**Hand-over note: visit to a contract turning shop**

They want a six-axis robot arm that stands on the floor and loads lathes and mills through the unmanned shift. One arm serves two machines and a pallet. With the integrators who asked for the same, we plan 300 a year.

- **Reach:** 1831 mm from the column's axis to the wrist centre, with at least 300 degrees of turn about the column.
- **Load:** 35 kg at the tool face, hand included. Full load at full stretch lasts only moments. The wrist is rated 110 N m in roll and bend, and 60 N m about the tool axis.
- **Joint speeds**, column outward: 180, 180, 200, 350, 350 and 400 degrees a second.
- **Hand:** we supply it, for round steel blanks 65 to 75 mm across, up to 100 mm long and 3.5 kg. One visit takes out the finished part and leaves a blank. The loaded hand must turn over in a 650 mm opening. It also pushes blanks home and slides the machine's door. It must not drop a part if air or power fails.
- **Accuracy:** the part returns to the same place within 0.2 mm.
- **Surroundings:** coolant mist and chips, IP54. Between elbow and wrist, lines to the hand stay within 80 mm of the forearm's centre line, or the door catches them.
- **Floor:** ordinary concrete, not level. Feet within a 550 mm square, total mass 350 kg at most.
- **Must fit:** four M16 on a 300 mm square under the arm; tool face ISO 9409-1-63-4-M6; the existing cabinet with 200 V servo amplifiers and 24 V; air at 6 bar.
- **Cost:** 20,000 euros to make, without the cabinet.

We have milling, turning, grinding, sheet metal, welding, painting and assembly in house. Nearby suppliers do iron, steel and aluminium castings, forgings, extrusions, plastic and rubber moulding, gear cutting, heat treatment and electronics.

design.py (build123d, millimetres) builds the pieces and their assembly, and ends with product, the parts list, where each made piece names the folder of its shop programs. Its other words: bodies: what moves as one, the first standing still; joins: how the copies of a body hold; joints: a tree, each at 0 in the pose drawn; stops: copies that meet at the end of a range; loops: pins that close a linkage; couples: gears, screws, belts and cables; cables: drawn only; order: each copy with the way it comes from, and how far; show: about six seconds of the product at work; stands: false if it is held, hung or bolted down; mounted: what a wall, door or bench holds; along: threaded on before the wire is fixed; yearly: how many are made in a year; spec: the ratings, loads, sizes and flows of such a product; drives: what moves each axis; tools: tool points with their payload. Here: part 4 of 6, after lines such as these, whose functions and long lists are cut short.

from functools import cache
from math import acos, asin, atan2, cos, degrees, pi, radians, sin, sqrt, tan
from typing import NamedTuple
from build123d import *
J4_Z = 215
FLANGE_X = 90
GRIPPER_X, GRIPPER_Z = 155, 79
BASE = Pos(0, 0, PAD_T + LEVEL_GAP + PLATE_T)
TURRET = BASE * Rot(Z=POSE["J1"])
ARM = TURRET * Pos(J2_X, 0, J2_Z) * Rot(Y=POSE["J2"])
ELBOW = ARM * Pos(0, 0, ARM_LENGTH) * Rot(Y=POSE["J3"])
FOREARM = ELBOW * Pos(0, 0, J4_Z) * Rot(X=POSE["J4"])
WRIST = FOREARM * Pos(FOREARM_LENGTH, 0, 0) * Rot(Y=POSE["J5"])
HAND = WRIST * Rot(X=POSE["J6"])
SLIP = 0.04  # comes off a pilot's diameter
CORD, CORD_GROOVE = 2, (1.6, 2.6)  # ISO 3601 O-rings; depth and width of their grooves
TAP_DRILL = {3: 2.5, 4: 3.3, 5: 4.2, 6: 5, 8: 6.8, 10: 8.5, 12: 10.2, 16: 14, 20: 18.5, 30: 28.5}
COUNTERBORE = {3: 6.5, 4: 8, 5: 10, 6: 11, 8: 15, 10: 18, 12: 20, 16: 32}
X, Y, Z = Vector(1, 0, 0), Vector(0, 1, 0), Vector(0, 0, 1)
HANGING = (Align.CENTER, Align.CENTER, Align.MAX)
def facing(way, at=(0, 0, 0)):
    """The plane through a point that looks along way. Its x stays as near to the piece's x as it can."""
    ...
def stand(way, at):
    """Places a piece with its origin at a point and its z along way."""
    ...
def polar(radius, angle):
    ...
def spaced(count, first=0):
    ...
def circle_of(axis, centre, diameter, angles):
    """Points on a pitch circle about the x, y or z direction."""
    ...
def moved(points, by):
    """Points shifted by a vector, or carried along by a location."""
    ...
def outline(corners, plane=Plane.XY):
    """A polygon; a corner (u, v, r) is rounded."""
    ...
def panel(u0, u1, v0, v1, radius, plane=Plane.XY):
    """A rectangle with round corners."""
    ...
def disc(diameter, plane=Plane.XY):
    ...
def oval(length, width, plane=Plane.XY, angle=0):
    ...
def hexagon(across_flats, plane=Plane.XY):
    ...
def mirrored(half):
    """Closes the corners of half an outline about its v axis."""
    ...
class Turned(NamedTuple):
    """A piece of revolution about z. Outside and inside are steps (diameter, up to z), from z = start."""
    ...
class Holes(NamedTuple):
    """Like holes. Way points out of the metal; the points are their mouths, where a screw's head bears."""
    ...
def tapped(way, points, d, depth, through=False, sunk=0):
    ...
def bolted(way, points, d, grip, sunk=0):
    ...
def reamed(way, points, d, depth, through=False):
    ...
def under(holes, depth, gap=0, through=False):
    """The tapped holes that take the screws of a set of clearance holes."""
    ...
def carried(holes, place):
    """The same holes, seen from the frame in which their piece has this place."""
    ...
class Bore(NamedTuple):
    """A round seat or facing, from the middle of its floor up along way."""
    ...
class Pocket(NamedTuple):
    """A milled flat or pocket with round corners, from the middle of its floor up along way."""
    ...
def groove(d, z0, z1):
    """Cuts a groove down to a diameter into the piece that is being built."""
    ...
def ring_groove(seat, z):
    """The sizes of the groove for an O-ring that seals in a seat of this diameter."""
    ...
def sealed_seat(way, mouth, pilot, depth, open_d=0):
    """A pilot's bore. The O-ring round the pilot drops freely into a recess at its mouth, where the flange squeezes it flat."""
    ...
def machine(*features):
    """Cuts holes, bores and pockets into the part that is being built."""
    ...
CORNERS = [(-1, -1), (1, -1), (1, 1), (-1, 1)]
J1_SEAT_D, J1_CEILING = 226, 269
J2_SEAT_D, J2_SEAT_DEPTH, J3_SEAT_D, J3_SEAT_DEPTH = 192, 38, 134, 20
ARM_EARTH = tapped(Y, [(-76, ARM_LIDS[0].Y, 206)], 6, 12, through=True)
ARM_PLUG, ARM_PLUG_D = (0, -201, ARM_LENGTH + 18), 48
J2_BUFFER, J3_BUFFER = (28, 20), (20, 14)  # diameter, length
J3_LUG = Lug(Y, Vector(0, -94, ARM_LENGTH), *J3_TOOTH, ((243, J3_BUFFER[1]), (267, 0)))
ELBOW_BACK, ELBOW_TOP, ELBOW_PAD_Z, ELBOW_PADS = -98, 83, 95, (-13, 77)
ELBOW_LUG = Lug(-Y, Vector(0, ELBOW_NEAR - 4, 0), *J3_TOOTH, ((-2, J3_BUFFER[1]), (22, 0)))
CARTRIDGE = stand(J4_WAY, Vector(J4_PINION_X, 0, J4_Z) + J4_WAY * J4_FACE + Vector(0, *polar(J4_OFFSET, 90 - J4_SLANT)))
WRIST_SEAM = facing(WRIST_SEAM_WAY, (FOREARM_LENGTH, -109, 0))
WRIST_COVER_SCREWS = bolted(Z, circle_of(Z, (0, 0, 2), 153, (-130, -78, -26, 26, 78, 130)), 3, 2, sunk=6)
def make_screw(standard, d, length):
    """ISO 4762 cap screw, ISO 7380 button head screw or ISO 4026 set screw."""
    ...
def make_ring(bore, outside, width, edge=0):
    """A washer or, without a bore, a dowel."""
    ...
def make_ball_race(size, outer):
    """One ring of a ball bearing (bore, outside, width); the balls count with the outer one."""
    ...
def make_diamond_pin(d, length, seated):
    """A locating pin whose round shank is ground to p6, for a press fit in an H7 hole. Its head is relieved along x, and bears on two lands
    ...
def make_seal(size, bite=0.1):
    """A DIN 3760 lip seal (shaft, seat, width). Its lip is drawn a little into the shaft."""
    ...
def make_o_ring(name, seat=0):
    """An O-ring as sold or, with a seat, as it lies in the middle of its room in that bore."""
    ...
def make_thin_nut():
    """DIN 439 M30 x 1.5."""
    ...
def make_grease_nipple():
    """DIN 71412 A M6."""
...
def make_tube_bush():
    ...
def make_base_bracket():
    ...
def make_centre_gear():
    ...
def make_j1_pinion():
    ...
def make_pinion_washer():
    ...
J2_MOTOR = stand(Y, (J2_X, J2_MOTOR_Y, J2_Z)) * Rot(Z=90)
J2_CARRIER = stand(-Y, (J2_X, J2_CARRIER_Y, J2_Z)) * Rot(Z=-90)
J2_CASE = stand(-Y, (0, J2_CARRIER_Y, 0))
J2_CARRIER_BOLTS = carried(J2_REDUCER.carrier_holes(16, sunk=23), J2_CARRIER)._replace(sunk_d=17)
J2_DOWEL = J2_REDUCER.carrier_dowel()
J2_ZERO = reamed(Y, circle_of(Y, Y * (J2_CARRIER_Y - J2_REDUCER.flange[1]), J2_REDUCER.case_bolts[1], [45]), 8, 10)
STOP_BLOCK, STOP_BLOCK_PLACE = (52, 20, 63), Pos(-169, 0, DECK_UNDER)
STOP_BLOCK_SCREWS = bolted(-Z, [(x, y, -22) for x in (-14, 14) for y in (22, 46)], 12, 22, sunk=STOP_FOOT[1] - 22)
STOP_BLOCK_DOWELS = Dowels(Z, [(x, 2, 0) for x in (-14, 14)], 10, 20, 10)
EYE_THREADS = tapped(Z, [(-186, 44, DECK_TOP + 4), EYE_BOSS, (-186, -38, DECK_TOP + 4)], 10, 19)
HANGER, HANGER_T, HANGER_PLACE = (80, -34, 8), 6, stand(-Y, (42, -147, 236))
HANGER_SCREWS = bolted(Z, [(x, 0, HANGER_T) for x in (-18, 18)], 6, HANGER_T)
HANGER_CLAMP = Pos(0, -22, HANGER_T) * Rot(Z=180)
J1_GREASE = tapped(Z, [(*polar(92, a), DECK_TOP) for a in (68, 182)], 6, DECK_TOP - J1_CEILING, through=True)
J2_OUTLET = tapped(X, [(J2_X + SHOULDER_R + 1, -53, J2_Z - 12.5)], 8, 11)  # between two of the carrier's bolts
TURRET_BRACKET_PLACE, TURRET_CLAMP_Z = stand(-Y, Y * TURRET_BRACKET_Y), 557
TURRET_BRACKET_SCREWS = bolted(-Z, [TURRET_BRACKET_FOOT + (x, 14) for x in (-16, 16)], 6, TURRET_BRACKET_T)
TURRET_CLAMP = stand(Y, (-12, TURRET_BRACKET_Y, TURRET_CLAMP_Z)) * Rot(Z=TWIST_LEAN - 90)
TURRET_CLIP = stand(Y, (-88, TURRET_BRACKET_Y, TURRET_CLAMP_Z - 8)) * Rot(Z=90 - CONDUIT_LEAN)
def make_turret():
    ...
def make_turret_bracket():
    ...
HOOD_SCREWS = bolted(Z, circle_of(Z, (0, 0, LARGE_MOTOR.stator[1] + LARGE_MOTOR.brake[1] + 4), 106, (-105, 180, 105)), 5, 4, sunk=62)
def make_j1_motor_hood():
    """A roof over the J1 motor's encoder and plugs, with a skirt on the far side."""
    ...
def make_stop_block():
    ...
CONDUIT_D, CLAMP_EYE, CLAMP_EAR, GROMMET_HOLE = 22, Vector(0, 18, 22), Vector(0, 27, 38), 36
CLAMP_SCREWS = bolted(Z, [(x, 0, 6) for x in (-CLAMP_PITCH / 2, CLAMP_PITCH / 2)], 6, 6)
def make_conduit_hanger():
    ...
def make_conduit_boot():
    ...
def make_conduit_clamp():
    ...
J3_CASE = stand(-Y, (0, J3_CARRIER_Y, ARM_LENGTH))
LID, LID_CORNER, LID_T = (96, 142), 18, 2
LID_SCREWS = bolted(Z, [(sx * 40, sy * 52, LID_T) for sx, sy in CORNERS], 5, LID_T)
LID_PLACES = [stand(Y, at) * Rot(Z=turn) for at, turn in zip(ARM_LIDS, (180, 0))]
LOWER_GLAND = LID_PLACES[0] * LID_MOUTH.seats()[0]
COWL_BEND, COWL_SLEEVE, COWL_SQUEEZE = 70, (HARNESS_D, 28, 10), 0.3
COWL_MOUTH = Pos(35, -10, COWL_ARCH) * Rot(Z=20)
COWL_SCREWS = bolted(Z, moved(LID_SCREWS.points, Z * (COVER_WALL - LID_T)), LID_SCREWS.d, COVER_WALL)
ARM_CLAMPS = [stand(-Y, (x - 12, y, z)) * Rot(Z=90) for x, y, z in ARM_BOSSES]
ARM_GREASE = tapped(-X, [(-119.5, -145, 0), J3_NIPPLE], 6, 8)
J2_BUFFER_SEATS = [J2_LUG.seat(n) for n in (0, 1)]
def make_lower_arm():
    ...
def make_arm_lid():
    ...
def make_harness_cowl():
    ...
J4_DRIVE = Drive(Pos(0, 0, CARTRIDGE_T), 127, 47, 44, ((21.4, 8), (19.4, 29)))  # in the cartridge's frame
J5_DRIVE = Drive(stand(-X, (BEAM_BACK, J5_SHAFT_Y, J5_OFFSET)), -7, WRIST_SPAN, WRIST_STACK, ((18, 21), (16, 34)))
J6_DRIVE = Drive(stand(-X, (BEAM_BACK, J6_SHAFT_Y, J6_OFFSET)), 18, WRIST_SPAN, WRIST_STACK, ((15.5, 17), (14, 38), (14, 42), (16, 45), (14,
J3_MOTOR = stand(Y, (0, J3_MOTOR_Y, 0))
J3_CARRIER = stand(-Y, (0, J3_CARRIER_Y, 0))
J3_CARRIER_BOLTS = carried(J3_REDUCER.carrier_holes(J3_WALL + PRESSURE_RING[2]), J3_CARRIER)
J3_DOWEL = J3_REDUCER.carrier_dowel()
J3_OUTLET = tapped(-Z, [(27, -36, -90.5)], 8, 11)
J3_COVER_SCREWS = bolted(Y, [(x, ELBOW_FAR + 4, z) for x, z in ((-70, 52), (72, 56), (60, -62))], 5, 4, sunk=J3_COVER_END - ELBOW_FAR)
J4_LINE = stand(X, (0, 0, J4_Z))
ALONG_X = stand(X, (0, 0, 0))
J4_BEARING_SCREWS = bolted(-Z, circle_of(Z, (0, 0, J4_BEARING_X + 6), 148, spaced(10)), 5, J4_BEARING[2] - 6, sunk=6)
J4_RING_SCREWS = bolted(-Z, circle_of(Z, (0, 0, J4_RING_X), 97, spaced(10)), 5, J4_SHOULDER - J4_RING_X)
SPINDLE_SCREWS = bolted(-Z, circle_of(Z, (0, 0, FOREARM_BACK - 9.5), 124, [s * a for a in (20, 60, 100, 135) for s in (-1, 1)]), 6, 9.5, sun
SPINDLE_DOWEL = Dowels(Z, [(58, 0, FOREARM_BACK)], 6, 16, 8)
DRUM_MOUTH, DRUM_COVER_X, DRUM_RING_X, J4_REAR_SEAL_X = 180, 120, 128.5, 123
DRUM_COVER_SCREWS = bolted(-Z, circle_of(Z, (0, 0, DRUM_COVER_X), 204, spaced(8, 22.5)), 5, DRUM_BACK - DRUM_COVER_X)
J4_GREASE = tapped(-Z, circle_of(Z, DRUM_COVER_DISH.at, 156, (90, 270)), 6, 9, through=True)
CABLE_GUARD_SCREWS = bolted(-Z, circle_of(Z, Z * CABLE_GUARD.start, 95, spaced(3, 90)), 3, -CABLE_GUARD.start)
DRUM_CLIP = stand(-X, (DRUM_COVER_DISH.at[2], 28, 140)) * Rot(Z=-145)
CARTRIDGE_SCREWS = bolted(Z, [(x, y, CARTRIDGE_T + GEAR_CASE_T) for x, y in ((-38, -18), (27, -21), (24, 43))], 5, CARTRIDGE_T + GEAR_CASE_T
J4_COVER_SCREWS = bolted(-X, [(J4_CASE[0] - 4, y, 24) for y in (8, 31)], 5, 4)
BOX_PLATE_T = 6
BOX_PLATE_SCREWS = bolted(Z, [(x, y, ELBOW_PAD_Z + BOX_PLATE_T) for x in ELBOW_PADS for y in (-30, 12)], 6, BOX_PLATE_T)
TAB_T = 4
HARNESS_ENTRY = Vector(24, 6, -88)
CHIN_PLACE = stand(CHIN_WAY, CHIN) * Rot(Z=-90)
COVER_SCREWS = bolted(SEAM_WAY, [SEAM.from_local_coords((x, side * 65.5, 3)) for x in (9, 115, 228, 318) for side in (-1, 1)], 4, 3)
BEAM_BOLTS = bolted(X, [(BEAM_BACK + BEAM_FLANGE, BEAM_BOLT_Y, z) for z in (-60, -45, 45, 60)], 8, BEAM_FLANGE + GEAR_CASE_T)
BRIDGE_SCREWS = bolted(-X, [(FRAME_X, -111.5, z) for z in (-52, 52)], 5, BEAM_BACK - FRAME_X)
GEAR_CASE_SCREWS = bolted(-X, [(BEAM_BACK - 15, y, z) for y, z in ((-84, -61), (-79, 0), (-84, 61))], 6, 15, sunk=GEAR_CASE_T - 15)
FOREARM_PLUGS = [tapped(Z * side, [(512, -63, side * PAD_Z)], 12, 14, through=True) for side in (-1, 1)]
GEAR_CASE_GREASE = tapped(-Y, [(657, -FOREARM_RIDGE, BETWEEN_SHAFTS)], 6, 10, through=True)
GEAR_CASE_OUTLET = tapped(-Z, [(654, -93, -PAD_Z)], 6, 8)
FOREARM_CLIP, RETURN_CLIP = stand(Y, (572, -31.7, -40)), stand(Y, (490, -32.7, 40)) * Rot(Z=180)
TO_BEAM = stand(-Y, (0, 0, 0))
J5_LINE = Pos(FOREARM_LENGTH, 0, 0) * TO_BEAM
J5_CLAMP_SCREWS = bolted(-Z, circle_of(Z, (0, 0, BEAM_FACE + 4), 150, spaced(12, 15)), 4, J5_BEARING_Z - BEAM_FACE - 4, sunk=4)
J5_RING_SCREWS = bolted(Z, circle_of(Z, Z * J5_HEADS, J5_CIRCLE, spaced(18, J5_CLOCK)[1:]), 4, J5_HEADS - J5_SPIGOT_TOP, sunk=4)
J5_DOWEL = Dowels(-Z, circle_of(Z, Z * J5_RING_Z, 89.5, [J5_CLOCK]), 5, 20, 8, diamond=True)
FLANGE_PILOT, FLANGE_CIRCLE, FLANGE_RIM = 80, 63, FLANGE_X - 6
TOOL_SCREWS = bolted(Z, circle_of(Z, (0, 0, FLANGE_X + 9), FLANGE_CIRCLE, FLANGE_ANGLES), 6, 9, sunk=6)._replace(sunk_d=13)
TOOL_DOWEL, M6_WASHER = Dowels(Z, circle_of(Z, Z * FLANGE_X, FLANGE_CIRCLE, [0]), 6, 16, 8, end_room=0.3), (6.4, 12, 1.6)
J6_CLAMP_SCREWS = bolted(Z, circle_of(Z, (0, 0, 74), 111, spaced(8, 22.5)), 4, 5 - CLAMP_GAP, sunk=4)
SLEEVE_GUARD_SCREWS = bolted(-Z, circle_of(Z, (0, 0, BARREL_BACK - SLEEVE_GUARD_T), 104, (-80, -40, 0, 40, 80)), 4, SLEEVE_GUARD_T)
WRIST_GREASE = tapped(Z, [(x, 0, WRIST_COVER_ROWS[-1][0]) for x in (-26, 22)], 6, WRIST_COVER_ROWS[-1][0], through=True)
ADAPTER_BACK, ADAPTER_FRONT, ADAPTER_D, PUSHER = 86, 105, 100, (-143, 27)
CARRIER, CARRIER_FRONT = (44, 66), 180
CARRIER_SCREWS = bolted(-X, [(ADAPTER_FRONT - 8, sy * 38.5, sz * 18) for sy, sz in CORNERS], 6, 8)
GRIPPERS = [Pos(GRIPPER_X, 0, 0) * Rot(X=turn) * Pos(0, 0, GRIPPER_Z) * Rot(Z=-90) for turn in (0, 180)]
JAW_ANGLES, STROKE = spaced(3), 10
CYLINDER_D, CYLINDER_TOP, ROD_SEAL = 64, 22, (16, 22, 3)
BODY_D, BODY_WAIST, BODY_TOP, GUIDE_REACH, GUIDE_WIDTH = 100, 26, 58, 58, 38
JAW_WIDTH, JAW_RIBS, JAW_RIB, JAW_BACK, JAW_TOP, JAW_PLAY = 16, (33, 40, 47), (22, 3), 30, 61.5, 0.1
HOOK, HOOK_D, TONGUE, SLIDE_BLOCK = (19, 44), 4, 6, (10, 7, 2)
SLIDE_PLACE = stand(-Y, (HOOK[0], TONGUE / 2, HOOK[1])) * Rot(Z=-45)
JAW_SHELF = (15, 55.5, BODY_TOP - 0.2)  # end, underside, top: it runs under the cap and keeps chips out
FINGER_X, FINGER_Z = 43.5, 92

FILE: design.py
GRIPPER_LID = Turned(CARRIER[1] - GRIPPER_Z - 3, [(30 - SLIP, CARRIER[1] - GRIPPER_Z), (104, 0), (CYLINDER_D - SLIP, 3)])
GRIPPER_LID_SCREWS = bolted(Z, [(sx * 38.5, sy * 16, -6.5) for sx, sy in CORNERS], 6, 6.5, sunk=6.5)
GRIPPER_SCREWS = bolted(Z, circle_of(Z, (0, 0, 19.5), 84, spaced(3, 60)), 6, 19.5, sunk=BODY_WAIST - 19.5)
GRIPPER_LID_CUTS = [GRIPPER_LID_SCREWS, under(GRIPPER_SCREWS, 13, through=True)]
GRIPPER_CAP_T = 1.5
GRIPPER_CAP_SCREWS = bolted(Z, circle_of(Z, (0, 0, BODY_TOP + GRIPPER_CAP_T), 34, spaced(3, 60)), 3, GRIPPER_CAP_T)
# The piston is stepped at both ends, so that neither port is shut at the end of its stroke
MAGNET, SEALING_WASHER = (50, 60, 1.5), (5.2, 9, 1)
PISTON, PISTON_RING_Z = Turned(8, [(MAGNET[0], 10), (CYLINDER_D - 0.1, 15), (MAGNET[0] - 0.1, 17)], [(10, 14), (5.5, 17)], 0.3), 12.5
PISTON_GROOVE = ring_groove(CYLINDER_D, PISTON_RING_Z)
PISTON_SCREW = bolted(-Z, [(0, 0, 13)], 5, 4)
WEDGE = Turned(17, [(ROD_SEAL[0] - 0.06, 33), (50, 50)])
FINGER = Turned(-14, [(8, 0), (17, 64)])
FINGER_THREAD, FINGER_RELIEF = (8, 1.25, -14, -2.5), (6.2, -2.5, 0)
FINGER_FLATS = [Pocket(Z, (0, side * 13, 56), 30, 11, 8, 5) for side in (-1, 1)]
FINGER_SCREWS = bolted(Z, [(FINGER_X + step, 0, JAW_TOP + 9) for step in (-10, 10)], 4, 9, sunk=FINGER_Z - JAW_TOP - 9)
FINGER_SEAT = tapped(Z, [(FINGER_X, 0, FINGER_Z)], 8, 16)


def radial(angle, z, d, depth, kind="tap", radius=BODY_D / 2):
    way = Vector(*polar(1, angle))
    return Holes(way, [way * radius + Z * z], d, depth, kind, kind == "drill")


PORTS = ((262, 20.5), (95, 4.5))  # angle and height: close, open
PORT_FLAT = BODY_D / 2 - 0.3  # each M5 fitting seals with its gasket on a flat
AIR_PORTS = [radial(*port, 5, 6, radius=PORT_FLAT) for port in PORTS]
SENSOR_PORT = radial(76, PISTON_RING_Z, 5, 11)
GRIPPER_BODY_CUTS = [
    *sealed_seat(-Z, Vector(), CYLINDER_D, CYLINDER_TOP),
    Bore(-Z, (0, 0, CYLINDER_TOP + ROD_SEAL[2]), *ROD_SEAL[1:], fit=True),
    reamed(-Z, [(0, 0, CYLINDER_TOP + ROD_SEAL[2])], ROD_SEAL[0], 3, through=True),
    Bore(Z, (0, 0, 27), 24, BODY_TOP - 27),
    *[Pocket(Z, (*polar(34, a), 27), 72, JAW_WIDTH + JAW_PLAY, BODY_TOP - 27, 7, a) for a in JAW_ANGLES],
    GRIPPER_SCREWS,
    *[Pocket(Z, at + Vector(polar(5, a)), 22, 12, GRIPPER_SCREWS.sunk, 6, a) for at, a in zip(GRIPPER_SCREWS.points, spaced(3, 60))],
    Holes(-Z, circle_of(Z, (0, 0, 0), BODY_D - 3, spaced(3, 36)), 4.2, BODY_WAIST),  # C-slots for 4 mm switches
    under(GRIPPER_CAP_SCREWS, 8),
]
RIB_GROOVES = [Pocket(Z, (*polar(47, a), z - JAW_PLAY / 2), 72, JAW_RIB[0], JAW_RIB[1] + JAW_PLAY, JAW_RIB[0] / 2, a)
               for a in JAW_ANGLES for z in JAW_RIBS]
# Each guide has a grease port in both walls, 5 clear. At mid stroke the wedge's pin is driven in through one, and out through the other
GRIPPER_GREASE = [carried(tapped(Y * side, [(HOOK[0], side * GUIDE_WIDTH / 2, HOOK[1])], 6, 7.5), Rot(Z=a)) for a in JAW_ANGLES for side in (1, -1)]
PIN_WAYS = [Holes(port.way, port.points, TAP_DRILL[port.d], (GUIDE_WIDTH - JAW_WIDTH) / 2) for port in GRIPPER_GREASE]  # the tap drill goes through
GRIPPER_SIDE_HOLES = [*AIR_PORTS, SENSOR_PORT, *[radial(*port, 2.5, 19, "drill") for port in PORTS], *GRIPPER_GREASE]
WEDGE_CUTS = [*[Pocket(Z, (*polar(14, a), 36), 34, TONGUE + 0.2, 14, 2.6, a) for a in JAW_ANGLES],
              *[Pocket(Z, (*polar(22, a), 32.5), 16, TONGUE + 0.2, 3.5, 2.6, a) for a in JAW_ANGLES]]
WEDGE_HOLES = [under(PISTON_SCREW, 9),
               *[carried(reamed(Y, [(HOOK[0], JAW_WIDTH / 2, HOOK[1])], HOOK_D, JAW_WIDTH, through=True), Rot(Z=a)) for a in JAW_ANGLES]]
JAW_FLANKS = list(zip((24, *[z + JAW_RIB[1] for z in JAW_RIBS]), (*JAW_RIBS, 66), (*[JAW_BACK] * 3, JAW_SHELF[0])))  # from z, to z, from x
JAW_CUTS = [
    *[Pocket(Y * side, (x - length / 2, side * TONGUE / 2, z - height / 2), length, height, 8, 6) for side in (-1, 1)
      for x, z, length, height in ((JAW_BACK, JAW_SHELF[1], 24, 32), (JAW_SHELF[0], 64, 14, 20))],
    Pocket(Z, (JAW_BACK - 12, 0, JAW_SHELF[2]), 24, 32, JAW_TOP - JAW_SHELF[2], 7),
    *[Pocket(Y * side, ((back + GUIDE_REACH) / 2, side * JAW_WIDTH / 2, (z0 + z1) / 2), GUIDE_REACH - back + z1 - z0 + 1, z1 - z0, 3, (z1 - z0) / 2)
      for side in (-1, 1) for z0, z1, back in JAW_FLANKS],
    Pocket(-Y, SLIDE_PLACE.position + Y / 2, 27, SLIDE_BLOCK[1] + JAW_PLAY, TONGUE + 0.5, (SLIDE_BLOCK[1] + JAW_PLAY) / 2, -45),
    under(FINGER_SCREWS, 8),
]
FINGER_BASE_CUTS = [FINGER_SCREWS, FINGER_SEAT, Pocket(-Z, (FINGER_X, 0, JAW_TOP), 60, JAW_WIDTH + JAW_PLAY, 1.5, 6)]
ADAPTER_CUTS = [
    Bore(-X, (FLANGE_X, 0, 0), FLANGE_PILOT, FLANGE_X - ADAPTER_BACK, fit=True),
    Bore(-X, (ADAPTER_FRONT + 0.5, 0, 0), 46, ADAPTER_FRONT + 0.5 - FLANGE_X),
    *TOOL_DOWEL.slotted(ALONG_X),
    *[Bore(-X, at, COUNTERBORE[CARRIER_SCREWS.d], at[0] - ADAPTER_BACK) for at in CARRIER_SCREWS.points],  # the heads lie clear of the pilot
    CARRIER_SCREWS,
    carried(TOOL_SCREWS, ALONG_X),
]
TUBE_WINDOW = Pocket(Y, (142, CARRIER[0] - 12, 0), 32, 72, 12)
CARRIER_CUTS = [
    *[Pocket(X * side, ((ADAPTER_FRONT + CARRIER_FRONT) / 2 - side * 0.5, 0, 0), 66, 108, 38) for side in (1, -1)],
    TUBE_WINDOW,
    under(CARRIER_SCREWS, 15),
    *[Bore(Z * side, (GRIPPER_X, 0, side * (CARRIER[1] - 4)), 30, 4, fit=True) for side in (1, -1)],
    *[carried(under(GRIPPER_LID_SCREWS, 15), place) for place in GRIPPERS],
]


def adapter_outline():
    with BuildSketch(Plane.YZ.offset(ADAPTER_BACK)) as sketch:
        Circle(ADAPTER_D / 2)
        add(panel(PUSHER[0], 0, -PUSHER[1], PUSHER[1], 3))
        fillet(sketch.vertices().filter_by(lambda v: -ADAPTER_D / 2 < v.X < 0 and abs(v.Y) > 1), 12)
    return sketch.sketch


def make_gripper_adapter():
    """The plate on the tool flange; its tongue pushes blanks home and slides the machine's door."""
    with BuildPart() as adapter:
        extrude(adapter_outline(), ADAPTER_FRONT - ADAPTER_BACK)
        machine(*ADAPTER_CUTS)
    return adapter.part


def carrier_outline():
    return panel(-CARRIER[0], CARRIER[0], -CARRIER[1], CARRIER[1], 1.5, Plane.YZ.offset(ADAPTER_FRONT))


def make_gripper_carrier():
    with BuildPart() as carrier:
        extrude(carrier_outline(), CARRIER_FRONT - ADAPTER_FRONT)
        machine(*CARRIER_CUTS)
    return carrier.part


@cache
def make_gripper_lid():
    with BuildPart() as lid:
        revolve(GRIPPER_LID.section(), Axis.Z)
        machine(*GRIPPER_LID_CUTS)
    return lid.part


def star(reach, width, root, tip, z):
    """Three arms, one for each jaw."""
    corners = []
    for a in JAW_ANGLES:
        ends = moved([(reach, -width / 2, 0), (reach, width / 2, 0)], Rot(Z=a))
        corners += [*[(p.X, p.Y, tip) for p in ends], (*polar(width / sqrt(3), a + 60), root)]
    return outline(corners, Plane.XY.offset(z))


def body_outline():
    with BuildSketch() as sketch:
        Circle(BODY_D / 2)
        with Locations(*[Rot(Z=angle) * Pos(PORT_FLAT, 0) for angle, _ in PORTS]):
            Rectangle(BODY_D, BODY_D, align=(Align.MIN, Align.CENTER), mode=Mode.SUBTRACT)
    return sketch.sketch


def guide_outline():
    return star(GUIDE_REACH, GUIDE_WIDTH, 6.5, 2, BODY_WAIST)


@cache
def make_gripper_body():
    with BuildPart() as body:
        extrude(body_outline(), BODY_WAIST)
        extrude(guide_outline(), BODY_TOP - BODY_WAIST)
        machine(*GRIPPER_BODY_CUTS, *RIB_GROOVES, *GRIPPER_SIDE_HOLES, *PIN_WAYS)
    return body.part


@cache
def make_gripper_cap():
    with BuildPart() as cap:
        extrude(disc(44, Plane.XY.offset(BODY_TOP)), GRIPPER_CAP_T)
        machine(GRIPPER_CAP_SCREWS)
    return cap.part


@cache
def make_piston():
    with BuildPart() as piston:
        revolve(PISTON.section(), Axis.Z)
        groove(*PISTON_GROOVE)
    return piston.part


def wedge_outline():
    return star(23.5, JAW_WIDTH, 5.5, 1, WEDGE.outside[0][1])


@cache
def make_wedge():
    (rod, neck), (_, top) = WEDGE.outside
    with BuildPart() as wedge:
        revolve(Turned(WEDGE.start, [(rod, neck + 1)]).section(), Axis.Z)
        extrude(wedge_outline(), top - neck)
        machine(*WEDGE_CUTS, *WEDGE_HOLES)
    return wedge.part


def jaw_outline():
    return outline([(23, 30), (GUIDE_REACH, 30), (GUIDE_REACH, JAW_TOP), (7, JAW_TOP), (7, 46)], Plane.XZ.offset(0.2 - JAW_RIB[0] / 2))


def slide_block_outline():
    length, width, corner = SLIDE_BLOCK
    return panel(-length / 2, length / 2, -width / 2, width / 2, corner)


SLIDE_BLOCK_BORE = reamed(Z, [(0, 0, TONGUE)], HOOK_D, TONGUE, through=True)


@cache
def make_slide_block():
    with BuildPart() as block:
        extrude(slide_block_outline(), TONGUE)
        machine(SLIDE_BLOCK_BORE)
    return block.part


@cache
def make_jaw():
    with BuildPart() as jaw:
        extrude(jaw_outline(), JAW_RIB[0] - 0.4)
        machine(*JAW_CUTS)
    return jaw.part


def finger_base_outline():
    half = [(20, JAW_TOP - 1.5), (20, 69), (16, 74, 6), (16, FINGER_Z, 1.5)]
    return outline(mirrored(half), Plane((FINGER_X, 12, 0), X, -Y))


@cache
def make_finger_base():
    with BuildPart() as base:
        extrude(finger_base_outline(), 24)
        machine(*FINGER_BASE_CUTS)
    return base.part


@cache
def make_finger():
    with BuildPart() as finger:
        revolve(FINGER.section(), Axis.Z)
        groove(*FINGER_RELIEF)
        machine(*FINGER_FLATS)
    return finger.part


@cache
def make_piston_sensor():
    with BuildPart() as sensor:
        revolve(Turned(-10, [(5, 0), (7, 10)]).section(), Axis.Z)
    return sensor.part


# ================================================================ valve box
BOX_BACK, BOX_FRONT, BOX_HALF, BOX_HEM, BOX_TOP = -50, 113, 75, 113, 277
BOX_FAR_HEM = 133  # short enough to pass the brake's punch
BOX_SHEET, BOX_BEND, BOX_HEEL, BOX_TOE = 1.5, 8, 20, 3
CHASSIS_T, CHASSIS_Z, CHASSIS_FRONT, CHASSIS_BEND, CHASSIS_FLANGE = 3, 116, 108, 10, (-35, 152)
CHASSIS_HALF, CHASSIS_WALL, CHASSIS_TOP = BOX_HALF - BOX_SHEET, 67.5, BOX_TOP - 2
BOX_SCREWS = [bolted(Y * side, [(x, side * BOX_HALF, 141) for x in (-27, 100)], 5, BOX_SHEET) for side in (-1, 1)]
CLINCH = {3: (4.2, 6.3, 1.5), 4: (5.4, 7.9, 2), 5: (6.4, 8.7, 2)}  # self-clinching nuts: hole, body, height
STANDOFF_HOLE = 4.2
PILLAR_THREADS = tapped(Z, [(x, y, ELBOW_PAD_Z + BOX_PLATE_T) for x in (-24, 80) for y in (-50, 50)], 6, BOX_PLATE_T, through=True)
CHASSIS_SCREWS = bolted(Z, [(x, y, CHASSIS_Z + CHASSIS_T) for x, y, _ in PILLAR_THREADS.points], 6, CHASSIS_T)
# A bulkhead shuts the box's front. The leads of J5 and J6 rise outside it, through a notch in the floor
BULKHEAD_X, BULKHEAD_T, BULKHEAD_FOOT, BULKHEAD_HALF, CHASSIS_NOTCH = 95, 2, 24, 70.2, 57
BULKHEAD_SCREWS = bolted(Z, moved(CHASSIS_SCREWS.points[2:], Z * BULKHEAD_T), 6, BULKHEAD_T)
TUBE_EXIT, TUBE_EXIT_D = stand(X, (BULKHEAD_X, 0, J4_Z)), 24
FOAM = 12  # strips that seal rear wall and bulkhead against the cover, drawn as squeezed from 16
VALVES, REGULATOR = Pos(26, -36, CHASSIS_Z + CHASSIS_T), Pos(8, -2, CHASSIS_Z + CHASSIS_T)
VALVE_SCREWS = bolted(Z, [(x, 0, 6) for x in (-31, 31)], 4, 6)
BOX_SOCKET, BOX_SOCKET_D = stand(-X, (BOX_BACK, -10, 222)), 24
BOX_SOCKET_SCREWS = bolted(Z, [(sx * 16, sy * 16, 4) for sx, sy in CORNERS], 4, 4)
BOX_VENT = (50, 172, 22, 26)  # y, z, width, height
VENT_PLAY, VENT_RIM = 0.3, 4  # on each side of the filter: room in the window, and the rim that is stuck on behind it
UNIT_NUTS = [carried(under(holes, CHASSIS_T), place)._replace(d=CLINCH[holes.d][0], kind="drill")
             for holes, place in ((VALVE_SCREWS, VALVES), (VALVE_SCREWS, REGULATOR), (BOX_SOCKET_SCREWS, BOX_SOCKET))]
BOARD_T, JUNCTION_BOARD, JUNCTION_PLACE = 1.6, (48, 80), Pos(27, 36, CHASSIS_Z + 8) * Rot(Z=90)
JUNCTION_SCREWS = bolted(Z, [(sx * 19, sy * 35, BOARD_T) for sx, sy in CORNERS], 3, BOARD_T)
JUNCTION_PLUGS = {"Controller": (17, 0), "Valves": (-17, -20), "Regulator": (-17, 20), "Sensors": (-17, 0), "Lamp": (0, -34), "Service": (0, 34)}
CONDUIT_ENTRY = stand(Y, (20, BOX_HALF, 215))
# The lamp's frame lies on the cover's outer face, with z outward. The lens is bedded in sealant, and clamps its board over a window.
LAMP, LENS, LENS_PROUD, LAMP_BOARD, LAMP_WINDOW = stand(-Y, (36, -BOX_HALF, 221)), (125, 40), 7, (112, 22), (92, 18)
LAMP_SCREWS = bolted(Z, [(x, 0, LENS_PROUD - 2) for x in (-52, 52)], 3, LENS_PROUD - 2, sunk=2)
LENS_CUTS = [Pocket(-Z, (0, 0, BOARD_T), LAMP_BOARD[0] + 0.6, LAMP_BOARD[1] + 0.6, BOARD_T, 3.3),
             Pocket(-Z, (0, 0, LENS_PROUD - 2), *LAMP_WINDOW, LENS_PROUD - 2, 4.5), LAMP_SCREWS]
LAMP_NUTS = Holes(Z, [(x, y, 0) for x, y, _ in LAMP_SCREWS.points], CLINCH[3][0], BOX_SHEET)


def make_box_plate():
    with BuildPart() as plate:
        extrude(panel(-36, 90, -60, 60, 8, Plane.XY.offset(ELBOW_PAD_Z)), BOX_PLATE_T)
        machine(BOX_PLATE_SCREWS, PILLAR_THREADS)
    return plate.part


@cache
def make_pillar():
    """A hexagon spacer, M6 stud and thread."""
    height = CHASSIS_Z - ELBOW_PAD_Z - BOX_PLATE_T
    with BuildPart() as pillar:
        extrude(hexagon(13), height)
        Cylinder(3, BOX_PLATE_T, align=HANGING)
        machine(tapped(Z, [(0, 0, height)], 6, 10))
    return pillar.part

@cache
def make_box_chassis():
    t, floor, inner = CHASSIS_T, CHASSIS_Z + CHASSIS_T, CHASSIS_HALF - CHASSIS_T
    with BuildPart() as chassis:
        extrude(outline([(CHASSIS_FRONT, CHASSIS_Z), (BOX_BACK, CHASSIS_Z, CHASSIS_BEND + t), (BOX_BACK, CHASSIS_TOP), (BOX_BACK + t, CHASSIS_TOP),
                         (BOX_BACK + t, floor, CHASSIS_BEND), (CHASSIS_FRONT, floor)], Plane.XZ), CHASSIS_WALL, both=True)
        fillet(chassis.edges().filter_by(Axis.X).group_by(Axis.Z)[-1], BOX_BEND)
        extrude(outline(mirrored([(CHASSIS_HALF, CHASSIS_Z, 2 * t), (CHASSIS_HALF, CHASSIS_FLANGE[1]),
                                  (inner, CHASSIS_FLANGE[1]), (inner, floor, t)]),
                        Plane.YZ.offset(CHASSIS_FLANGE[0])), CHASSIS_FRONT - CHASSIS_FLANGE[0])
        machine(CHASSIS_SCREWS, *UNIT_NUTS, Holes(-X, [BOX_SOCKET.position], BOX_SOCKET_D, t),
                Pocket(Z, (CHASSIS_FRONT, 0, CHASSIS_Z), 2 * (CHASSIS_FRONT - BULKHEAD_X), 2 * CHASSIS_NOTCH, t, BOX_TOE),
                Pocket(X, (BOX_BACK, *BOX_VENT[:2]), *BOX_VENT[2:], t, BOX_TOE),
                Holes(Z, [(p.X, p.Y, floor) for p in moved(JUNCTION_SCREWS.points, JUNCTION_PLACE)], STANDOFF_HOLE, t),
                *[Holes(side.way, side.points, CLINCH[side.d][0], BOX_SHEET + t) for side in BOX_SCREWS])
    return chassis.part


def make_bulkhead():
    t, floor, back = BULKHEAD_T, CHASSIS_Z + CHASSIS_T, BULKHEAD_X - BULKHEAD_FOOT
    with BuildPart() as bulkhead:
        extrude(outline([(back, floor), (BULKHEAD_X, floor, 2 * t), (BULKHEAD_X, floor + 4 * t), (BULKHEAD_X - t, floor + 4 * t),
                         (BULKHEAD_X - t, floor + t, t), (back, floor + t)], Plane.XZ), CHASSIS_WALL, both=True)
        extrude(outline(mirrored([(BULKHEAD_HALF, floor + 2.5 * t), (BULKHEAD_HALF, CHASSIS_TOP, BOX_BEND)]), Plane.YZ.offset(BULKHEAD_X)), -t)
        machine(BULKHEAD_SCREWS, Holes(X, [TUBE_EXIT.position], TUBE_EXIT_D, t))
    return bulkhead.part


def make_foam_strip(x, foot):
    """A strip that is stuck up one side of a wall, along its top and down the other side."""
    roof, plane = BOX_TOP - BOX_SHEET, Plane.YZ.offset(x)
    with BuildPart() as strip:
        extrude(outline(mirrored([(CHASSIS_HALF, roof, BOX_BEND), (CHASSIS_HALF, foot), (CHASSIS_HALF - FOAM, foot),
                                  (CHASSIS_HALF - FOAM, roof - FOAM)]), plane), FOAM, X)
        add([make_box_chassis(), make_vent_filter()], mode=Mode.SUBTRACT)
    return strip.part


def make_vent_filter():
    y, z, width, height = BOX_VENT
    inside = facing(X, (BOX_BACK + CHASSIS_T, y, z))
    with BuildPart() as vent:
        for margin, thickness in ((-VENT_PLAY, 1 - CHASSIS_T), (VENT_RIM, 3)):
            with BuildSketch(inside):
                RectangleRounded(width + 2 * margin, height + 2 * margin, BOX_TOE)
            extrude(amount=thickness)
    return vent.part


def make_red_cover():
    with BuildPart() as cover:
        extrude(outline(mirrored([(BOX_HALF, BOX_TOP, BOX_BEND + BOX_SHEET), (BOX_HALF, BOX_HEM), (CHASSIS_HALF, BOX_HEM),
                                  (CHASSIS_HALF, BOX_TOP - BOX_SHEET, BOX_BEND)]),
                        Plane.YZ.offset(BOX_BACK)), BOX_FRONT - BOX_BACK)
        with Locations((0, BOX_HALF, BOX_FAR_HEM)):
            Box(400, 10, 50, align=HANGING, mode=Mode.SUBTRACT)
        for end, radius in ((0, BOX_HEEL), (-1, BOX_TOE)):
            fillet(cover.edges().filter_by(Axis.Y).filter_by_position(Axis.Z, BOX_HEM - 1, BOX_FAR_HEM + 1).group_by(Axis.X)[end], radius)
        extrude(oval(*LAMP_WINDOW, Plane(LAMP)), -BOX_SHEET, mode=Mode.SUBTRACT)
        machine(*BOX_SCREWS, carried(LAMP_NUTS, LAMP), Holes(Y, [CONDUIT_ENTRY.position], GROMMET_HOLE, BOX_SHEET))
    return cover.part


def make_lens():
    with BuildPart() as lens:
        extrude(oval(*LENS), LENS_PROUD)
        machine(*LENS_CUTS)
    return lens.part


BOARD_HOLE, BOARD_CORNER = 3.2, 3


def make_lamp_board():
    with BuildPart() as board:
        with BuildSketch():
            RectangleRounded(*LAMP_BOARD, BOARD_CORNER)
            with Locations(*[p[:2] for p in LAMP_SCREWS.points]):
                Circle(BOARD_HOLE / 2, mode=Mode.SUBTRACT)
        extrude(amount=BOARD_T)
    return board.part


def make_junction_board():
    with BuildPart() as board:
        with BuildSketch():
            RectangleRounded(*JUNCTION_BOARD, BOARD_CORNER)
            with Locations(*[p[:2] for p in JUNCTION_SCREWS.points]):
                Circle(BOARD_HOLE / 2, mode=Mode.SUBTRACT)
        extrude(amount=BOARD_T)
    return board.part


def make_valve_block():
    """Two 5/2 solenoid valves on their manifold."""
    with BuildPart() as block:
        extrude(panel(-36, 36, -20, 20, 2), 6)
        extrude(panel(-26, 26, -20, 20, 2), 18)
        for y in (-10, 10):
            extrude(panel(-26, 26, y - 8, y + 8, 2, Plane.XY.offset(18)), 22)
        machine(VALVE_SCREWS)
    return block.part


def make_regulator():
    with BuildPart() as regulator:
        extrude(panel(-36, 36, -10, 10, 2), 6)
        extrude(panel(-25, 25, -10, 10, 2), 52)
        machine(VALVE_SCREWS)
    return regulator.part


def make_box_socket():
    """A flanged M23 service socket with its cap."""
    with BuildPart() as socket:
        extrude(panel(-21, 21, -21, 21, 5), 4)
        revolve(Turned(-10, [(BOX_SOCKET_D - 1, 2), (35, 14), (31, 44), (34, 56), (26, 59)], edge=1).section(), Axis.Z)
        machine(BOX_SOCKET_SCREWS)
    return socket.part


@cache
def make_clinch_nut(d):
    hole, body, height = CLINCH[d]
    with BuildPart() as nut:
        revolve(Turned(-0.9, [(hole, 0), (body, height)], [(d, height)], 0).section(), Axis.Z)
    return nut.part


# ================================================================ assembly
J4_FRAME, SPINDLE_FRAME, CARTRIDGE_FRAME = ELBOW * J4_LINE, FOREARM * ALONG_X, ELBOW * CARTRIDGE
J5_FRAME, HUB_FRAME, BARREL_FRAME, FLANGE_FRAME = FOREARM * J5_LINE, WRIST * TO_BEAM, WRIST * ALONG_X, HAND * ALONG_X
PANEL_FRAME = BASE * PANEL_PLACE
DRIVES = [drive._replace(place=link * drive.place) for link, drive in ((CARTRIDGE_FRAME, J4_DRIVE), (FOREARM, J5_DRIVE), (FOREARM, J6_DRIVE))]
LARGE_MOTORS = [TURRET * J1_MOTOR, TURRET * J2_MOTOR]
CLAMPS = [("turret", TURRET * HANGER_PLACE * HANGER_CLAMP), *[("lower arm", ARM * place) for place in ARM_CLAMPS],
          ("elbow", ELBOW * CHIN_PLACE * Pos(0, 0, TAB_T))]
TWIST_CLAMPS = {"base": BASE * BASE_CLAMP, "turret": TURRET * TURRET_CLAMP}
GRIPS = [HAND * place for place in GRIPPERS]
JAWS = [grip * Rot(Z=angle) for grip in GRIPS for angle in JAW_ANGLES]
CAP, BUTTON, PLUG = "ISO4762", "ISO7380", "ISO4026"

# Cap screws are of class 12.9, but for the anchor bolts. Screws, plugs and shaft nuts are set with thread locker, which also seals them.
# Name: standard, length, and for each set its body, its frame and its holes.
SCREWS = {
    "Anchor bolt": (CAP, 120, [("base", BASE * Pos(0, 0, M16_WASHER[2]), ANCHORS)]),
    "Base bolt": (CAP, 50, [("base", BASE * Pos(0, 0, M16_WASHER[2]), BASE_BOLTS)]),
    "Connector plate screw": (CAP, 12, [("base", PANEL_FRAME, PANEL_SCREWS)]),
    "Connector screw": (CAP, 8, [("base", PANEL_FRAME * Pos(MAIN_PLUG), MAIN_PLUG_SCREWS), ("base", PANEL_FRAME * Pos(BATTERY_BOX), BATTERY_SCREWS)]),
    "Battery lid screw": (BUTTON, 12, [("base", PANEL_FRAME * Pos(BATTERY_BOX), BATTERY_LID_SCREW)]),
    "Earth screw": (CAP, 16, [("base", PANEL_FRAME * Pos(0, 0, EARTH_LUG[2]), EARTH_STUD)]),
    "Stop plate screw": (CAP, 40, [("base", BASE * STOP_PLATE_PLACE, STOP_PLATE_SCREWS)]),
    "Cable tube screw": (CAP, 16, [("base", BASE * Pos(0, 0, J1_CARRIER_Z), CABLE_TUBE_SCREWS._replace(points=CABLE_TUBE_SCREWS.points[:1])),
                                   ("base", BASE, BASE_BRACKET_SCREWS)]),
    "Turret bracket screw": (CAP, 16, [("turret", TURRET * TURRET_BRACKET_PLACE, TURRET_BRACKET_SCREWS)]),
    "Harness clamp screw": (CAP, 50, [(*clamp, BLOCK_SCREWS) for clamp in TWIST_CLAMPS.items()]),
    "J1 carrier bolt": (CAP, 80, [("base", BASE, J1_CARRIER_BOLTS)]),
    "Centre gear screw": (CAP, 25, [("centre gear", TURRET * J1_WHEEL, CENTRE_GEAR_SCREWS)]),
    "J1 case bolt": (CAP, 65, [("turret", TURRET, J1_CASE_BOLTS)]),
    "J1 pinion screw": (CAP, 20, [("J1 rotor", TURRET * J1_ROTOR, J1_PINION_SCREW)]),
    "J1 motor screw": (CAP, 25, [("turret", LARGE_MOTORS[0], LARGE_MOTOR.holes())]),
    "Hood screw": (CAP, 12, [("turret", LARGE_MOTORS[0], HOOD_SCREWS)]),
    "J1 grease plug": (PLUG, 6, [("turret", TURRET, J1_GREASE)]),
    "Stop block screw": (CAP, 45, [("turret", TURRET * STOP_BLOCK_PLACE, STOP_BLOCK_SCREWS)]),
    "Hanger screw": (CAP, 16, [("turret", TURRET * HANGER_PLACE, HANGER_SCREWS)]),
    "Hanger clamp screw": (CAP, 12, [(*CLAMPS[0], CLAMP_SCREWS)]),
    "Clamp screw": (CAP, 16, [(*clamp, CLAMP_SCREWS) for clamp in CLAMPS[1:3]]),
    "Chin clamp screw": (CAP, 20, [(*CLAMPS[3], CLAMP_SCREWS)]),
    "J2 carrier bolt": (CAP, 30, [("turret", TURRET, J2_CARRIER_BOLTS)]),
    "J2 case bolt": (CAP, 40, [("lower arm", ARM * J2_CASE, J2_REDUCER.case_holes())]),
    "J2 input gear bolt": (CAP, 55, [("J2 rotor", TURRET * J2_CARRIER, J2_REDUCER.gear_hole())]),
    "J2 motor screw": (CAP, 25, [("turret", LARGE_MOTORS[1], LARGE_MOTOR.holes())]),
    "Arm lid screw": (BUTTON, 10, [("lower arm", ARM * place, holes) for place, holes in zip(LID_PLACES, (LID_SCREWS, COWL_SCREWS))]),
    "Arm earth screw": (CAP, 12, [("lower arm", ARM * Pos(0, EARTH_LUG[2], 0), ARM_EARTH)]),
    "Arm grease plug": (PLUG, 6, [("lower arm", ARM, ARM_GREASE)]),
    "Outlet plug": (PLUG, 8, [("turret", TURRET, J2_OUTLET), ("elbow", ELBOW, J3_OUTLET)]),
    "J3 case bolt": (CAP, 35, [("lower arm", ARM * J3_CASE, J3_REDUCER.case_holes())]),
    "J3 carrier bolt": (CAP, 30, [("elbow", ELBOW, J3_CARRIER_BOLTS)]),
    "J3 input gear bolt": (CAP, 55, [("J3 rotor", ELBOW * J3_CARRIER, J3_REDUCER.gear_hole())]),
    "J3 motor screw": (CAP, 25, [("elbow", ELBOW * J3_MOTOR, ELBOW_MOTOR.holes())]),
    "J3 cover screw": (CAP, 12, [("elbow", ELBOW, J3_COVER_SCREWS)]),
    "J4 bearing screw": (CAP, 25, [("elbow", J4_FRAME, J4_BEARING_SCREWS)]),
    "J4 ring screw": (CAP, 40, [("forearm", SPINDLE_FRAME, J4_RING_SCREWS)]),
    "Spindle screw": (CAP, 20, [("forearm", SPINDLE_FRAME, SPINDLE_SCREWS)]),
    "Drum cover screw": (CAP, 16, [("elbow", J4_FRAME, DRUM_COVER_SCREWS)]),
    "J4 grease plug": (PLUG, 6, [("elbow", J4_FRAME, J4_GREASE)]),
    "Cable guard screw": (BUTTON, 10, [("elbow", J4_FRAME * Pos(0, 0, DRUM_COVER_X), CABLE_GUARD_SCREWS)]),
    "Cartridge screw": (CAP, 45, [("elbow", CARTRIDGE_FRAME, CARTRIDGE_SCREWS)]),
    "Wrist motor screw": (CAP, 12, [(body, drive.motor(), WRIST_MOTOR.holes()) for body, drive in zip(("elbow", "forearm", "forearm"), DRIVES)]),
    "J4 cover screw": (BUTTON, 12, [("elbow", CARTRIDGE_FRAME, J4_COVER_SCREWS)]),
    "Forearm cover screw": (CAP, 12, [("forearm", FOREARM, COVER_SCREWS)]),
    "Forearm plug": (PLUG, 10, [("forearm", FOREARM, ports) for ports in FOREARM_PLUGS]),
    "Beam bolt": (CAP, 55, [("forearm", FOREARM, BEAM_BOLTS)]),
    "Bridge screw": (CAP, 50, [("forearm", FOREARM, BRIDGE_SCREWS)]),
    "Gear case screw": (CAP, 30, [("forearm", FOREARM, GEAR_CASE_SCREWS)]),
    "Wrist grease plug": (PLUG, 6, [("forearm", FOREARM, GEAR_CASE_GREASE), ("forearm", FOREARM, GEAR_CASE_OUTLET),
                                    ("forearm", FOREARM * Location(WRIST_SEAM), WRIST_GREASE)]),
    "Wrist cover screw": (CAP, 8, [("forearm", FOREARM * Location(WRIST_SEAM), WRIST_COVER_SCREWS)]),
    "J5 clamp screw": (CAP, 12, [("forearm", J5_FRAME, J5_CLAMP_SCREWS)]),
    "J5 ring screw": (CAP, 20, [("wrist", HUB_FRAME, J5_RING_SCREWS)]),
    "J6 clamp screw": (CAP, 12, [("wrist", BARREL_FRAME, J6_CLAMP_SCREWS)]),
    "Sleeve guard screw": (BUTTON, 10, [("wrist", BARREL_FRAME, SLEEVE_GUARD_SCREWS)]),
    "Tool screw": (CAP, 20, [("hand", FLANGE_FRAME * Pos(0, 0, M6_WASHER[2]), TOOL_SCREWS)]),
    "Carrier screw": (CAP, 20, [("hand", HAND, CARRIER_SCREWS)]),
    "Gripper lid screw": (CAP, 20, [("hand", grip, GRIPPER_LID_SCREWS) for grip in GRIPS]),
    "Gripper screw": (CAP, 30, [("hand", grip, GRIPPER_SCREWS) for grip in GRIPS]),
    "Gripper cap screw": (BUTTON, 8, [("hand", grip, GRIPPER_CAP_SCREWS) for grip in GRIPS]),
    "Gripper grease plug": (PLUG, 6, [("hand", grip, port) for grip in GRIPS for port in GRIPPER_GREASE]),
    "Piston screw": (CAP, 12, [(f"piston {n}", grip, PISTON_SCREW) for n, grip in enumerate(GRIPS, 1)]),
    "Finger screw": (CAP, 16, [(f"jaw {n}", jaw, FINGER_SCREWS) for n, jaw in enumerate(JAWS, 1)]),
    "Box plate screw": (CAP, 16, [("elbow", ELBOW, BOX_PLATE_SCREWS)]),
    "Chassis screw": (BUTTON, 12, [("elbow", ELBOW, holes) for holes in (CHASSIS_SCREWS._replace(points=CHASSIS_SCREWS.points[:2]), BULKHEAD_SCREWS)]),
    "Valve screw": (CAP, 12, [("elbow", ELBOW * place, VALVE_SCREWS) for place in (VALVES, REGULATOR)]),
    "Socket screw": (BUTTON, 10, [("elbow", ELBOW * BOX_SOCKET, BOX_SOCKET_SCREWS)]),
    "Board screw": (BUTTON, 8, [("elbow", ELBOW * JUNCTION_PLACE, JUNCTION_SCREWS)]),
    "Lens screw": (BUTTON, 8, [("elbow", ELBOW * LAMP, LAMP_SCREWS)]),
    "Red cover screw": (BUTTON, 8, [("elbow", ELBOW, side) for side in BOX_SCREWS]),
}
# Name: the body and the piece that the pins are pressed into, their frame, and the pins.
DOWELS = {
    "Base dowel": ("base", "Floor plate", BASE, BASE_DOWELS),
    "J1 carrier dowel": ("base", "J1 reducer carrier", BASE, J1_CARRIER_DOWEL),
    "J1 case dowel": ("turret", "J1 reducer case", TURRET, J1_CASE_DOWEL),
    "Stop block dowel": ("turret", "Stop block", TURRET * STOP_BLOCK_PLACE, STOP_BLOCK_DOWELS),
    "J2 carrier dowel": ("turret", "J2 reducer carrier", TURRET * J2_CARRIER, J2_DOWEL),
    "J2 case dowel": ("lower arm", "J2 reducer case", ARM * J2_CASE, J2_REDUCER.case_dowel()),
    "J3 case dowel": ("lower arm", "J3 reducer case", ARM * J3_CASE, J3_REDUCER.case_dowel()),
    "J3 carrier dowel": ("elbow", "J3 reducer carrier", ELBOW * J3_CARRIER, J3_DOWEL),
    "Spindle dowel": ("forearm", "Spindle", SPINDLE_FRAME, SPINDLE_DOWEL),
    "J5 dowel": ("wrist", "J5 hypoid ring", HUB_FRAME, J5_DOWEL),
    "Tool dowel": ("hand", "Tool flange", FLANGE_FRAME, TOOL_DOWEL),
}


def dowels(name):
    *_, frame, pins = DOWELS[name]
    piece = make_diamond_pin(pins.d, pins.length, pins.seated) if pins.diamond else make_ring(0, pins.d, pins.length, pins.d / 10)
    return [frame * seat * piece for seat in pins.seats()]


def screws(name):
    standard, length, sets = SCREWS[name]
    return [frame * seat * make_screw(standard, holes.d, length) for _, frame, holes in sets for seat in holes.seats()]


def up(z):
    return Pos(0, 0, z)


def keyed(seat):
    return seat.seats()[0] * Rot(Z=90)


if __name__ == "__main__":
    j4_ring_holes = J4_RING_SCREWS._replace(depth=40)
    pinion_bearings = [place for drive in DRIVES for place in drive.bearings()]
    in_recess = up(-CORD_GROOVE[0] / 2)
    assembly = Compound(children=[
        *[Pos(at) * Rot(Z=turn) * make_floor_pad() for at, turn in zip(LEVELLERS, spaced(4, 180))],  # Floor pad
        BASE * make_floor_plate(),  # Floor plate-1
        *[BASE * Pos(at) * up(LEVELLER_FOOT) * make_leveller() for at in LEVELLERS],  # Leveller
        *[BASE * Pos(at) * make_thin_nut() for at in LEVELLERS],  # Leveller nut
        *[BASE * seat * make_ring(*M16_WASHER) for seat in ANCHORS.seats() + BASE_BOLTS.seats()],  # Base washer
        BASE * make_base(),  # Base-1
        PANEL_FRAME * up(-PANEL_T) * make_connector_gasket(),  # Connector gasket-1
        PANEL_FRAME * make_connector_plate(),  # Connector plate-1
        PANEL_FRAME * Pos(MAIN_PLUG) * make_main_connector(),  # Main connector-1
        *[PANEL_FRAME * Pos(at) * make_connector_gland() for at in MAIN_GLANDS],  # Connector gland
        *[PANEL_FRAME * Pos(MAIN_PLUG) * Rot(Z=angle) * make_connector_latch() for angle in spaced(2)],  # Connector latch
        PANEL_FRAME * Pos(BATTERY_BOX) * make_battery_box(),  # Battery box-1

        *[PANEL_FRAME * Pos(BATTERY_BOX + at) * make_ring(0, 26.2, 50, 1) for at in BATTERY_CELLS],  # Backup cell
        PANEL_FRAME * Pos(BATTERY_BOX) * make_battery_lid(),  # Battery lid-1
        PANEL_FRAME * USER_SOCKET.seats()[0] * make_socket(50, 26),  # User connector-1
        PANEL_FRAME * AIR_INLET.seats()[0] * make_bulkhead_union(),  # Air inlet-1
        PANEL_FRAME * AIR_INLET.seats(-PANEL_T)[0] * make_panel_nut(UNION_THREAD[0], *UNION_NUT),  # Air inlet nut-1
        *[PANEL_FRAME * place * make_ring(*EARTH_LUG) for place in (EARTH_STUD.seats()[0], EARTH_INSIDE)],  # Earth lug
        ARM * ARM_EARTH.seats()[0] * make_ring(*EARTH_LUG),  # Earth lug-3
        PANEL_FRAME * EARTH_INSIDE * up(EARTH_LUG[2]) * make_earth_nut(),  # Earth nut-1
        BASE * STOP_PLATE_PLACE * make_stop_plate(),  # Stop plate-1
        *[ARM * seat.seats()[0] * make_buffer(J2_BUFFER) for seat in J2_BUFFER_SEATS],  # J2 buffer
        *[link * lug.seat(0).seats()[0] * make_buffer(J3_BUFFER) for link, lug in ((ARM, J3_LUG), (ELBOW, ELBOW_LUG))],  # J3 buffer
        BASE * J1_NIPPLE.seats()[0] * make_grease_nipple(),  # Grease nipple-1
        BASE * Pos(J1_PORT) * up(CORD_GROOVE[0] / 2) * make_o_ring("J1 port"),  # J1 port O ring-1
        BASE * make_j1_carrier(),  # J1 reducer carrier-1
        TURRET * make_j1_case(),  # J1 reducer case-1
        TURRET * up(J1_RING_Z) * make_o_ring("J1 case", J1_SEAT_D),  # J1 case O ring-1
        TURRET * J1_WHEEL * make_j1_input_sleeve(),  # J1 input sleeve-1
        BASE * up(J1_INPUT_Z) * make_ball_race(BEARING_6816, True),  # J1 input bearing outer-1
        BASE * up(J1_INPUT_Z) * make_ball_race(BEARING_6816, False),  # J1 input bearing inner-1
        BASE * up(J1_CARRIER_Z) * make_cable_tube(),  # Cable tube-1
        BASE * up(J1_CARRIER_Z + TUBE_TOP) * make_tube_bush(),  # Tube bush-1
        BASE * make_base_bracket(),  # Base bracket-1
        BASE * up(J1_CARRIER_Z + CORD_GROOVE[0] / 2) * make_o_ring("Tube"),  # Tube O ring-1
        TURRET * J1_WHEEL * make_centre_gear(),  # Centre gear-1
        TURRET * up(J1_CEILING) * make_ball_race(BEARING_6816, True),  # Centre bearing outer-1
        TURRET * up(J1_CEILING) * make_ball_race(BEARING_6816, False),  # Centre bearing inner-1
        TURRET * stand(-Z, (0, 0, J1_SEAL_Z)) * make_seal(J1_SEAL),  # J1 seal-1
        TURRET * make_turret(),  # Turret-1
        TURRET * STOP_BLOCK_PLACE * make_stop_block(),  # Stop block-1
        *[TURRET * seat * Rot(Z=angle) * make_eyebolt() for seat, angle in zip(EYE_THREADS.seats(), (35, 0))],  # Eyebolt
        *[place * make_stator(LARGE_MOTOR) for place in LARGE_MOTORS],  # Large stator
        *[TURRET * place * make_rotor(LARGE_MOTOR) for place in (J1_ROTOR, J2_MOTOR)],  # Large rotor
        *[place * make_brake(LARGE_MOTOR, under(HOOD_SCREWS, 10)) for place in LARGE_MOTORS],  # Large brake
        *[place * make_encoder(LARGE_MOTOR) for place in LARGE_MOTORS],  # Large encoder
        *[place * in_recess * make_o_ring("Large motor") for place in LARGE_MOTORS],  # Large motor O ring
        TURRET * J1_ROTOR * up(J1_PINION_Z) * make_j1_pinion(),  # J1 pinion-1
        TURRET * J1_ROTOR * Pos(J1_PINION_SCREW.points[0]) * make_pinion_washer(),  # Pinion washer-1
        TURRET * make_j1_motor_hood(),  # J1 motor hood-1
        TURRET * HANGER_PLACE * make_conduit_hanger(),  # Conduit hanger-1
        *[place * make_conduit_clamp() for _, place in CLAMPS],  # Conduit clamp
        TURRET * J2_CARRIER * make_reducer_carrier(J2_REDUCER),  # J2 reducer carrier-1
        ARM * J2_CASE * make_reducer_case(J2_REDUCER, carried(J2_ZERO, J2_CASE.inverse())),  # J2 reducer case-1
        TURRET * J2_CARRIER * up(CORD_GROOVE[0] / 2) * make_o_ring("J2 face"),  # J2 face O ring-1
        ARM * J2_CASE * up(J2_REDUCER.ring_z) * make_o_ring("J2 case", J2_SEAT_D),  # J2 case O ring-1
        TURRET * J2_CARRIER * make_input_gear(J2_REDUCER),  # J2 input gear-1
        ARM * make_lower_arm(),  # Lower arm-1
        ARM * stand(Y, ARM_PLUG) * make_ring(0, ARM_PLUG_D + 1, 6, 1),  # Arm plug-1
        ARM * LID_PLACES[0] * make_arm_lid(),  # Arm lid-1
        ARM * LOWER_GLAND * make_harness_gland(),  # Harness gland-1
        ARM * LOWER_GLAND * up(-LID_T) * make_panel_nut(GLAND_THREAD[0], *GLAND_NUT),  # Gland nut-1
        ARM * LID_PLACES[1] * make_harness_cowl(),  # Harness cowl-1
        ARM * LID_PLACES[1] * COWL_MOUTH * ALONG_X * make_ring(*COWL_SLEEVE),  # Cowl sleeve-1
        TURRET * TURRET_BRACKET_PLACE * make_turret_bracket(),  # Turret bracket-1
        *[place * half * make_clamp_half() for place in TWIST_CLAMPS.values() for half in BLOCK_HALVES],  # Harness clamp
        *[place * make_clamp_plate() for place in TWIST_CLAMPS.values()],  # Harness clamp plate
        *[place * Pos(-BLOCK[0] / 2, 0, BLOCK_EYE) * ALONG_X * make_ring(*BLOCK_SLEEVE) for place in TWIST_CLAMPS.values()],  # Harness sleeve
        TURRET * TURRET_CLIP * make_cable_clip(HARNESS_CLIP),  # Harness clip-1
        TURRET * TURRET_CLIP * up(HARNESS_CLIP[3]) * ALONG_X * make_conduit_boot(),  # Conduit boot-1
        *[place * make_cable_clip(LEAD_CLIP) for place in (ELBOW * DRUM_CLIP, FOREARM * FOREARM_CLIP, FOREARM * RETURN_CLIP)],  # Lead clip
        ELBOW * Pos(HARNESS_ENTRY) * make_ring(HARNESS_D, GROMMET_HOLE + 1, 14, 1),  # Harness bush-1
        ELBOW * CONDUIT_ENTRY * make_grommet(GROMMET_HOLE, CONDUIT_D, BOX_SHEET),  # Grommet-1
